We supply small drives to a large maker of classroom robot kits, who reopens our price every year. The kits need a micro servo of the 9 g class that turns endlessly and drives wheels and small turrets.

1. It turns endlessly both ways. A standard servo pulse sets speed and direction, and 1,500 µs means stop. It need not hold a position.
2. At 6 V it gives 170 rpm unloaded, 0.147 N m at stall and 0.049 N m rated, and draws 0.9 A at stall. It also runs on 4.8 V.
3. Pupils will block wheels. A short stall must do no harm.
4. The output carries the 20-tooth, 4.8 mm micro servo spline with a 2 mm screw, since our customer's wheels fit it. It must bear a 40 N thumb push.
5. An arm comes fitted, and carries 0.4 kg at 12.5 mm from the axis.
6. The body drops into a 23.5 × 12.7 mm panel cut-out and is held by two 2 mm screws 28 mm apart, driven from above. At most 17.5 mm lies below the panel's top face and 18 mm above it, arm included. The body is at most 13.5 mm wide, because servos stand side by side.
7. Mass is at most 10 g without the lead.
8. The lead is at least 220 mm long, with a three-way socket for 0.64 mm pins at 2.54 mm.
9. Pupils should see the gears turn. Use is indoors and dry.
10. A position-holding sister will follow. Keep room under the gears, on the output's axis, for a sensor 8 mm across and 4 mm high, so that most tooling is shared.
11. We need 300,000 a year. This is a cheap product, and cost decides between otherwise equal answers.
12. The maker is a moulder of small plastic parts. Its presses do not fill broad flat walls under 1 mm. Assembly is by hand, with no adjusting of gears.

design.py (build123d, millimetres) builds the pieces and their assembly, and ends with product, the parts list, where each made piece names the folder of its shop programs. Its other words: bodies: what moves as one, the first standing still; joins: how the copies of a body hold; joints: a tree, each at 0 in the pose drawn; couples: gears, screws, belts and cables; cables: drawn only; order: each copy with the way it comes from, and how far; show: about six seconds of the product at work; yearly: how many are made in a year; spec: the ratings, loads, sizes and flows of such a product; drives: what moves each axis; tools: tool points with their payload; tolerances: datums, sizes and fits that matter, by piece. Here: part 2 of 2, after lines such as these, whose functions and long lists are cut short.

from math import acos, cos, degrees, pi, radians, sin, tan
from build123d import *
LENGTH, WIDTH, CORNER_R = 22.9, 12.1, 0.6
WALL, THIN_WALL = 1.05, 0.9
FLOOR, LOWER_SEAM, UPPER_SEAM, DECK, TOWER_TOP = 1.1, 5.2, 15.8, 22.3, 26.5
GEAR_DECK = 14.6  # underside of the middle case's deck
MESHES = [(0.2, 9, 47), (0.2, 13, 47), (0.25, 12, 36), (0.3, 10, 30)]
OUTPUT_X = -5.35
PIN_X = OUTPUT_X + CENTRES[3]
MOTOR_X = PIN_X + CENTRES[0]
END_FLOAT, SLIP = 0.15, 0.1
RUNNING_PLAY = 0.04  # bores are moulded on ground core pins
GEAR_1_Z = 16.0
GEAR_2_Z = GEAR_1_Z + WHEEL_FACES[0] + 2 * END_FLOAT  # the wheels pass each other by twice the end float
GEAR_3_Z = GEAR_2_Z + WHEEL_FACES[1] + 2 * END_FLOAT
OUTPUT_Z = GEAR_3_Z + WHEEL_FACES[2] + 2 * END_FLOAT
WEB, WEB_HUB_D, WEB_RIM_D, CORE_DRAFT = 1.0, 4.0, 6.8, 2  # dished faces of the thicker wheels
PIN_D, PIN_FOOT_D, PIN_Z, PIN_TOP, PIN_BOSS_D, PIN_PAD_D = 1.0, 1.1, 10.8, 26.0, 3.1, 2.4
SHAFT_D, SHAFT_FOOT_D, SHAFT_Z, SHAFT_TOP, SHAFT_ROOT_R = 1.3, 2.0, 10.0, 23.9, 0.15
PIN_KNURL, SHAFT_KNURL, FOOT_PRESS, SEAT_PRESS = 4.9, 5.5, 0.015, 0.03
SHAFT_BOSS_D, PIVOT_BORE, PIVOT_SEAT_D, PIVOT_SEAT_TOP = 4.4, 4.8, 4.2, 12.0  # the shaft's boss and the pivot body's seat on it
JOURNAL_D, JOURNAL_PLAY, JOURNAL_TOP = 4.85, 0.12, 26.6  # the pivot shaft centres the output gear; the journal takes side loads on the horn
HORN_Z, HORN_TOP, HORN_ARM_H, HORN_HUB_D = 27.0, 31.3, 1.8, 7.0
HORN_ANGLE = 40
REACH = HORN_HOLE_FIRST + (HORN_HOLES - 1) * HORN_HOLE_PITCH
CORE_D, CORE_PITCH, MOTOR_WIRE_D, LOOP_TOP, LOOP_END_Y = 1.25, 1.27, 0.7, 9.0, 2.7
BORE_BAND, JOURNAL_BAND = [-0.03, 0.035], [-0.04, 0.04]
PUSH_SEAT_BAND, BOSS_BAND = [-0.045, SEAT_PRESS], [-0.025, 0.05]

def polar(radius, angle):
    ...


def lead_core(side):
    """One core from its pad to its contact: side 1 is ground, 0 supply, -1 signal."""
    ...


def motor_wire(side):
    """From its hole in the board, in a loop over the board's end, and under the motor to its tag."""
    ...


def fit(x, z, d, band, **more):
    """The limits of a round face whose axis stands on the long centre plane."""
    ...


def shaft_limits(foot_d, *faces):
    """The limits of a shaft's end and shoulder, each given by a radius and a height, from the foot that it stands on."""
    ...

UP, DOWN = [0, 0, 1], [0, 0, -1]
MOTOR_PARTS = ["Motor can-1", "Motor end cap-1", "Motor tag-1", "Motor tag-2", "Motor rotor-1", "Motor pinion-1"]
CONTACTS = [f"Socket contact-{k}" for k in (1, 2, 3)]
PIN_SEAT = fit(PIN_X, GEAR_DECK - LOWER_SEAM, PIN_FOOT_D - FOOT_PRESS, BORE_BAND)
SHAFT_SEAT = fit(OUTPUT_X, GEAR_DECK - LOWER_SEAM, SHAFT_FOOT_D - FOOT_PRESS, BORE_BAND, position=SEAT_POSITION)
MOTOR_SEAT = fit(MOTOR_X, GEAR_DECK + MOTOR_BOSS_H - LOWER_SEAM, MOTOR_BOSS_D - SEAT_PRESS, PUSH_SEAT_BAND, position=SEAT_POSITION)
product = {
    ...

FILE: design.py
    "tolerances": {
        "Middle case": {
            "datums": [[0, WIDTH / 4, UPPER_SEAM - LOWER_SEAM], PIN_SEAT["at"], MOTOR_SEAT["at"]],
            "features": [PIN_SEAT, SHAFT_SEAT, MOTOR_SEAT, fit(OUTPUT_X, SHAFT_Z - LOWER_SEAM, PIVOT_SEAT_D, BOSS_BAND)],
        },
        "Top case": {"features": [fit(PIN_X, TOWER_TOP - WALL - UPPER_SEAM, PIN_D + RUNNING_PLAY, BORE_BAND),
                                  fit(OUTPUT_X, PIN_TOP - UPPER_SEAM, JOURNAL_D + JOURNAL_PLAY, JOURNAL_BAND)]},
        "Gear 1": {"features": [fit(0, WEB, PIN_D + RUNNING_PLAY, BORE_BAND)]},
        "Gear 2": {"features": [fit(0, WEB, SHAFT_D + RUNNING_PLAY, BORE_BAND)]},
        "Gear 3": {"features": [fit(0, WEB, PIN_D + RUNNING_PLAY, BORE_BAND)]},
        "Output gear": {"features": [fit(0, WEB, SHAFT_D + RUNNING_PLAY, BORE_BAND), fit(0, PIN_TOP - OUTPUT_Z, JOURNAL_D, JOURNAL_BAND)]},
        "Pivot body": {"features": [fit(0, WALL, PIVOT_SEAT_D - SEAT_PRESS, PUSH_SEAT_BAND)]},
        "Gear pin": shaft_limits(PIN_FOOT_D, (PIN_D / 4, PIN_TOP - PIN_Z)),
        "Pivot shaft": shaft_limits(SHAFT_FOOT_D, (SHAFT_D / 4, SHAFT_TOP - SHAFT_Z), (SHAFT_FOOT_D / 2 - SLIP, GEAR_2_Z - SHAFT_Z)),
    },
    "joints": [
        {"name": "output", "type": "hinge", "on": "case", "moves": "output", "at": [OUTPUT_X, 0, TOWER_TOP], "axis": UP},
        {"name": "gear 3", "type": "hinge", "on": "case", "moves": "gear 3", "at": [PIN_X, 0, GEAR_3_Z], "axis": UP},
        {"name": "gear 2", "type": "hinge", "on": "case", "moves": "gear 2", "at": [OUTPUT_X, 0, GEAR_2_Z], "axis": UP},
        {"name": "gear 1", "type": "hinge", "on": "case", "moves": "gear 1", "at": [PIN_X, 0, GEAR_1_Z], "axis": UP},
        {"name": "rotor", "type": "hinge", "on": "case", "moves": "rotor", "at": [MOTOR_X, 0, GEAR_DECK], "axis": UP},
    ],
    "couples": [
        {"follows": "gear 3", "drive": "output", "ratio": -MESHES[3][2] / MESHES[3][1], "between": ["Gear 3-1", "Output gear-1"]},
        {"follows": "gear 2", "drive": "gear 3", "ratio": -MESHES[2][2] / MESHES[2][1], "between": ["Gear 2-1", "Gear 3-1"]},
        {"follows": "gear 1", "drive": "gear 2", "ratio": -MESHES[1][2] / MESHES[1][1], "between": ["Gear 1-1", "Gear 2-1"]},
        {"follows": "rotor", "drive": "gear 1", "ratio": -MESHES[0][2] / MESHES[0][1], "between": ["Motor pinion-1", "Gear 1-1"]},
    ],
    # 1.33 mN m at stall x 170 x 65% = 0.147 N m; 28900 rpm / 170 = 170 rpm.
    # Root bending at stall, with one tooth carrying and the play taken up: 21, 44, 49 and 57 MPa from the motor on, against acetal's 65.
    # The rated torque gives a third of that. The servo bears a blocked horn, but must not be left stalled.
    "drives": [{"joint": "output", "by": ["Motor can-1", "Motor rotor-1"], "rated": 0.049, "peak": 0.147, "speed": 1020, "brake": False}],
    # the rated 0.5 kg cm at the horn's outermost hole
    "tools": [{"on": "Horn-1", "at": list(Vector(OUTPUT_X, 0, HORN_TOP) + polar(REACH, HORN_ANGLE)), "payload_kg": 0.4}],
    # Rails: 4.8 to 6 V, 0.9 A at stall, from the host through the red and black cores to J1; 3.3 V, 5 mA, from U2 for U1.
    # Motor: the H-bridge of 4 A MOSFETs Q1 to Q4, J2, and the two motor wires; a reversal at full speed draws 1.7 A. Command: white core, J1, R1, controller U1.
    # There is no holding brake, encoder or stop button: at a pulse of 1500 us both low sides short the motor and stop it, and with none it coasts.
    # A 0.05 ohm resistor between the bridge and ground gives U1 the motor's current: above 0.6 A for 1 s, it switches the motor off until the pulse has been back at 1500 us.
    "cables": [
        # the lead's three cores are one bonded ribbon
        {"d": CORE_D, "finish": "black plastic", "through": lead_core(1)},
        {"d": CORE_D, "finish": "#e8281e plastic", "through": lead_core(0)},
        {"d": CORE_D, "finish": "white plastic", "through": lead_core(-1)},
        {"d": MOTOR_WIRE_D, "finish": "red plastic", "through": motor_wire(1)},
        {"d": MOTOR_WIRE_D, "finish": "black plastic", "through": motor_wire(-1)},
    ],
    "order": [
        {"put": ["Middle case-1"]},
        {"put": ["Gear pin-1"], "from": UP, "travel": 10},
        {"put": ["Pivot shaft-1"], "from": UP, "travel": 10},
        {"put": ["Pivot body-1"], "from": DOWN, "travel": 15},
        {"put": MOTOR_PARTS, "from": DOWN, "travel": 20},
        {"put": ["Gear 1-1"], "from": UP, "travel": 15},  # shafts, teeth and the output's journal get a film of grease, which is no piece
        {"put": ["Gear 2-1"], "from": UP, "travel": 15},
        {"put": ["Gear 3-1"], "from": UP, "travel": 15},
        {"put": ["Output gear-1"], "from": UP, "travel": 10},
        {"put": ["Top case-1"], "from": UP, "travel": 20},
        {"put": ["Control board-1"], "from": DOWN, "travel": 10},  # onto its pegs, with the lead and the motor wires soldered on
        {"put": ["Plug housing-1", *CONTACTS], "from": UP, "travel": 10},  # the plug comes in with the board, on the end of its lead
        {"put": ["Bottom cover-1"], "from": DOWN, "travel": 10},
        {"put": [f"Case screw-{k}" for k in (1, 2, 3, 4)], "from": DOWN, "travel": 25},
        {"put": ["Label-1"], "from": [0, -1, 0], "travel": 5},
        {"put": ["Horn-1"], "from": UP, "travel": 10},
        {"put": ["Horn screw-1"], "from": UP, "travel": 10},
    ],
    "show": [
        {"move": {"output": 720}, "seconds": 2.5, "steady": True},
        {"move": {"output": 810}, "seconds": 1},
        {"move": {"output": 0}, "seconds": 2.5, "steady": True},
    ],
    "spec": {
        "grams": 9, "volts": 6, "watts": 5.4, "mates": [["Top case-1", "holes 28"]],
        # stall torque, and a thumb that pushes a horn or wheel onto the spline
        "loads": [{"joint": "output", "newton_metres": 0.147}, {"on": "Horn-1", "newtons": 40, "way": DOWN, "at": [OUTPUT_X, 0, HORN_TOP]}],
    },
}
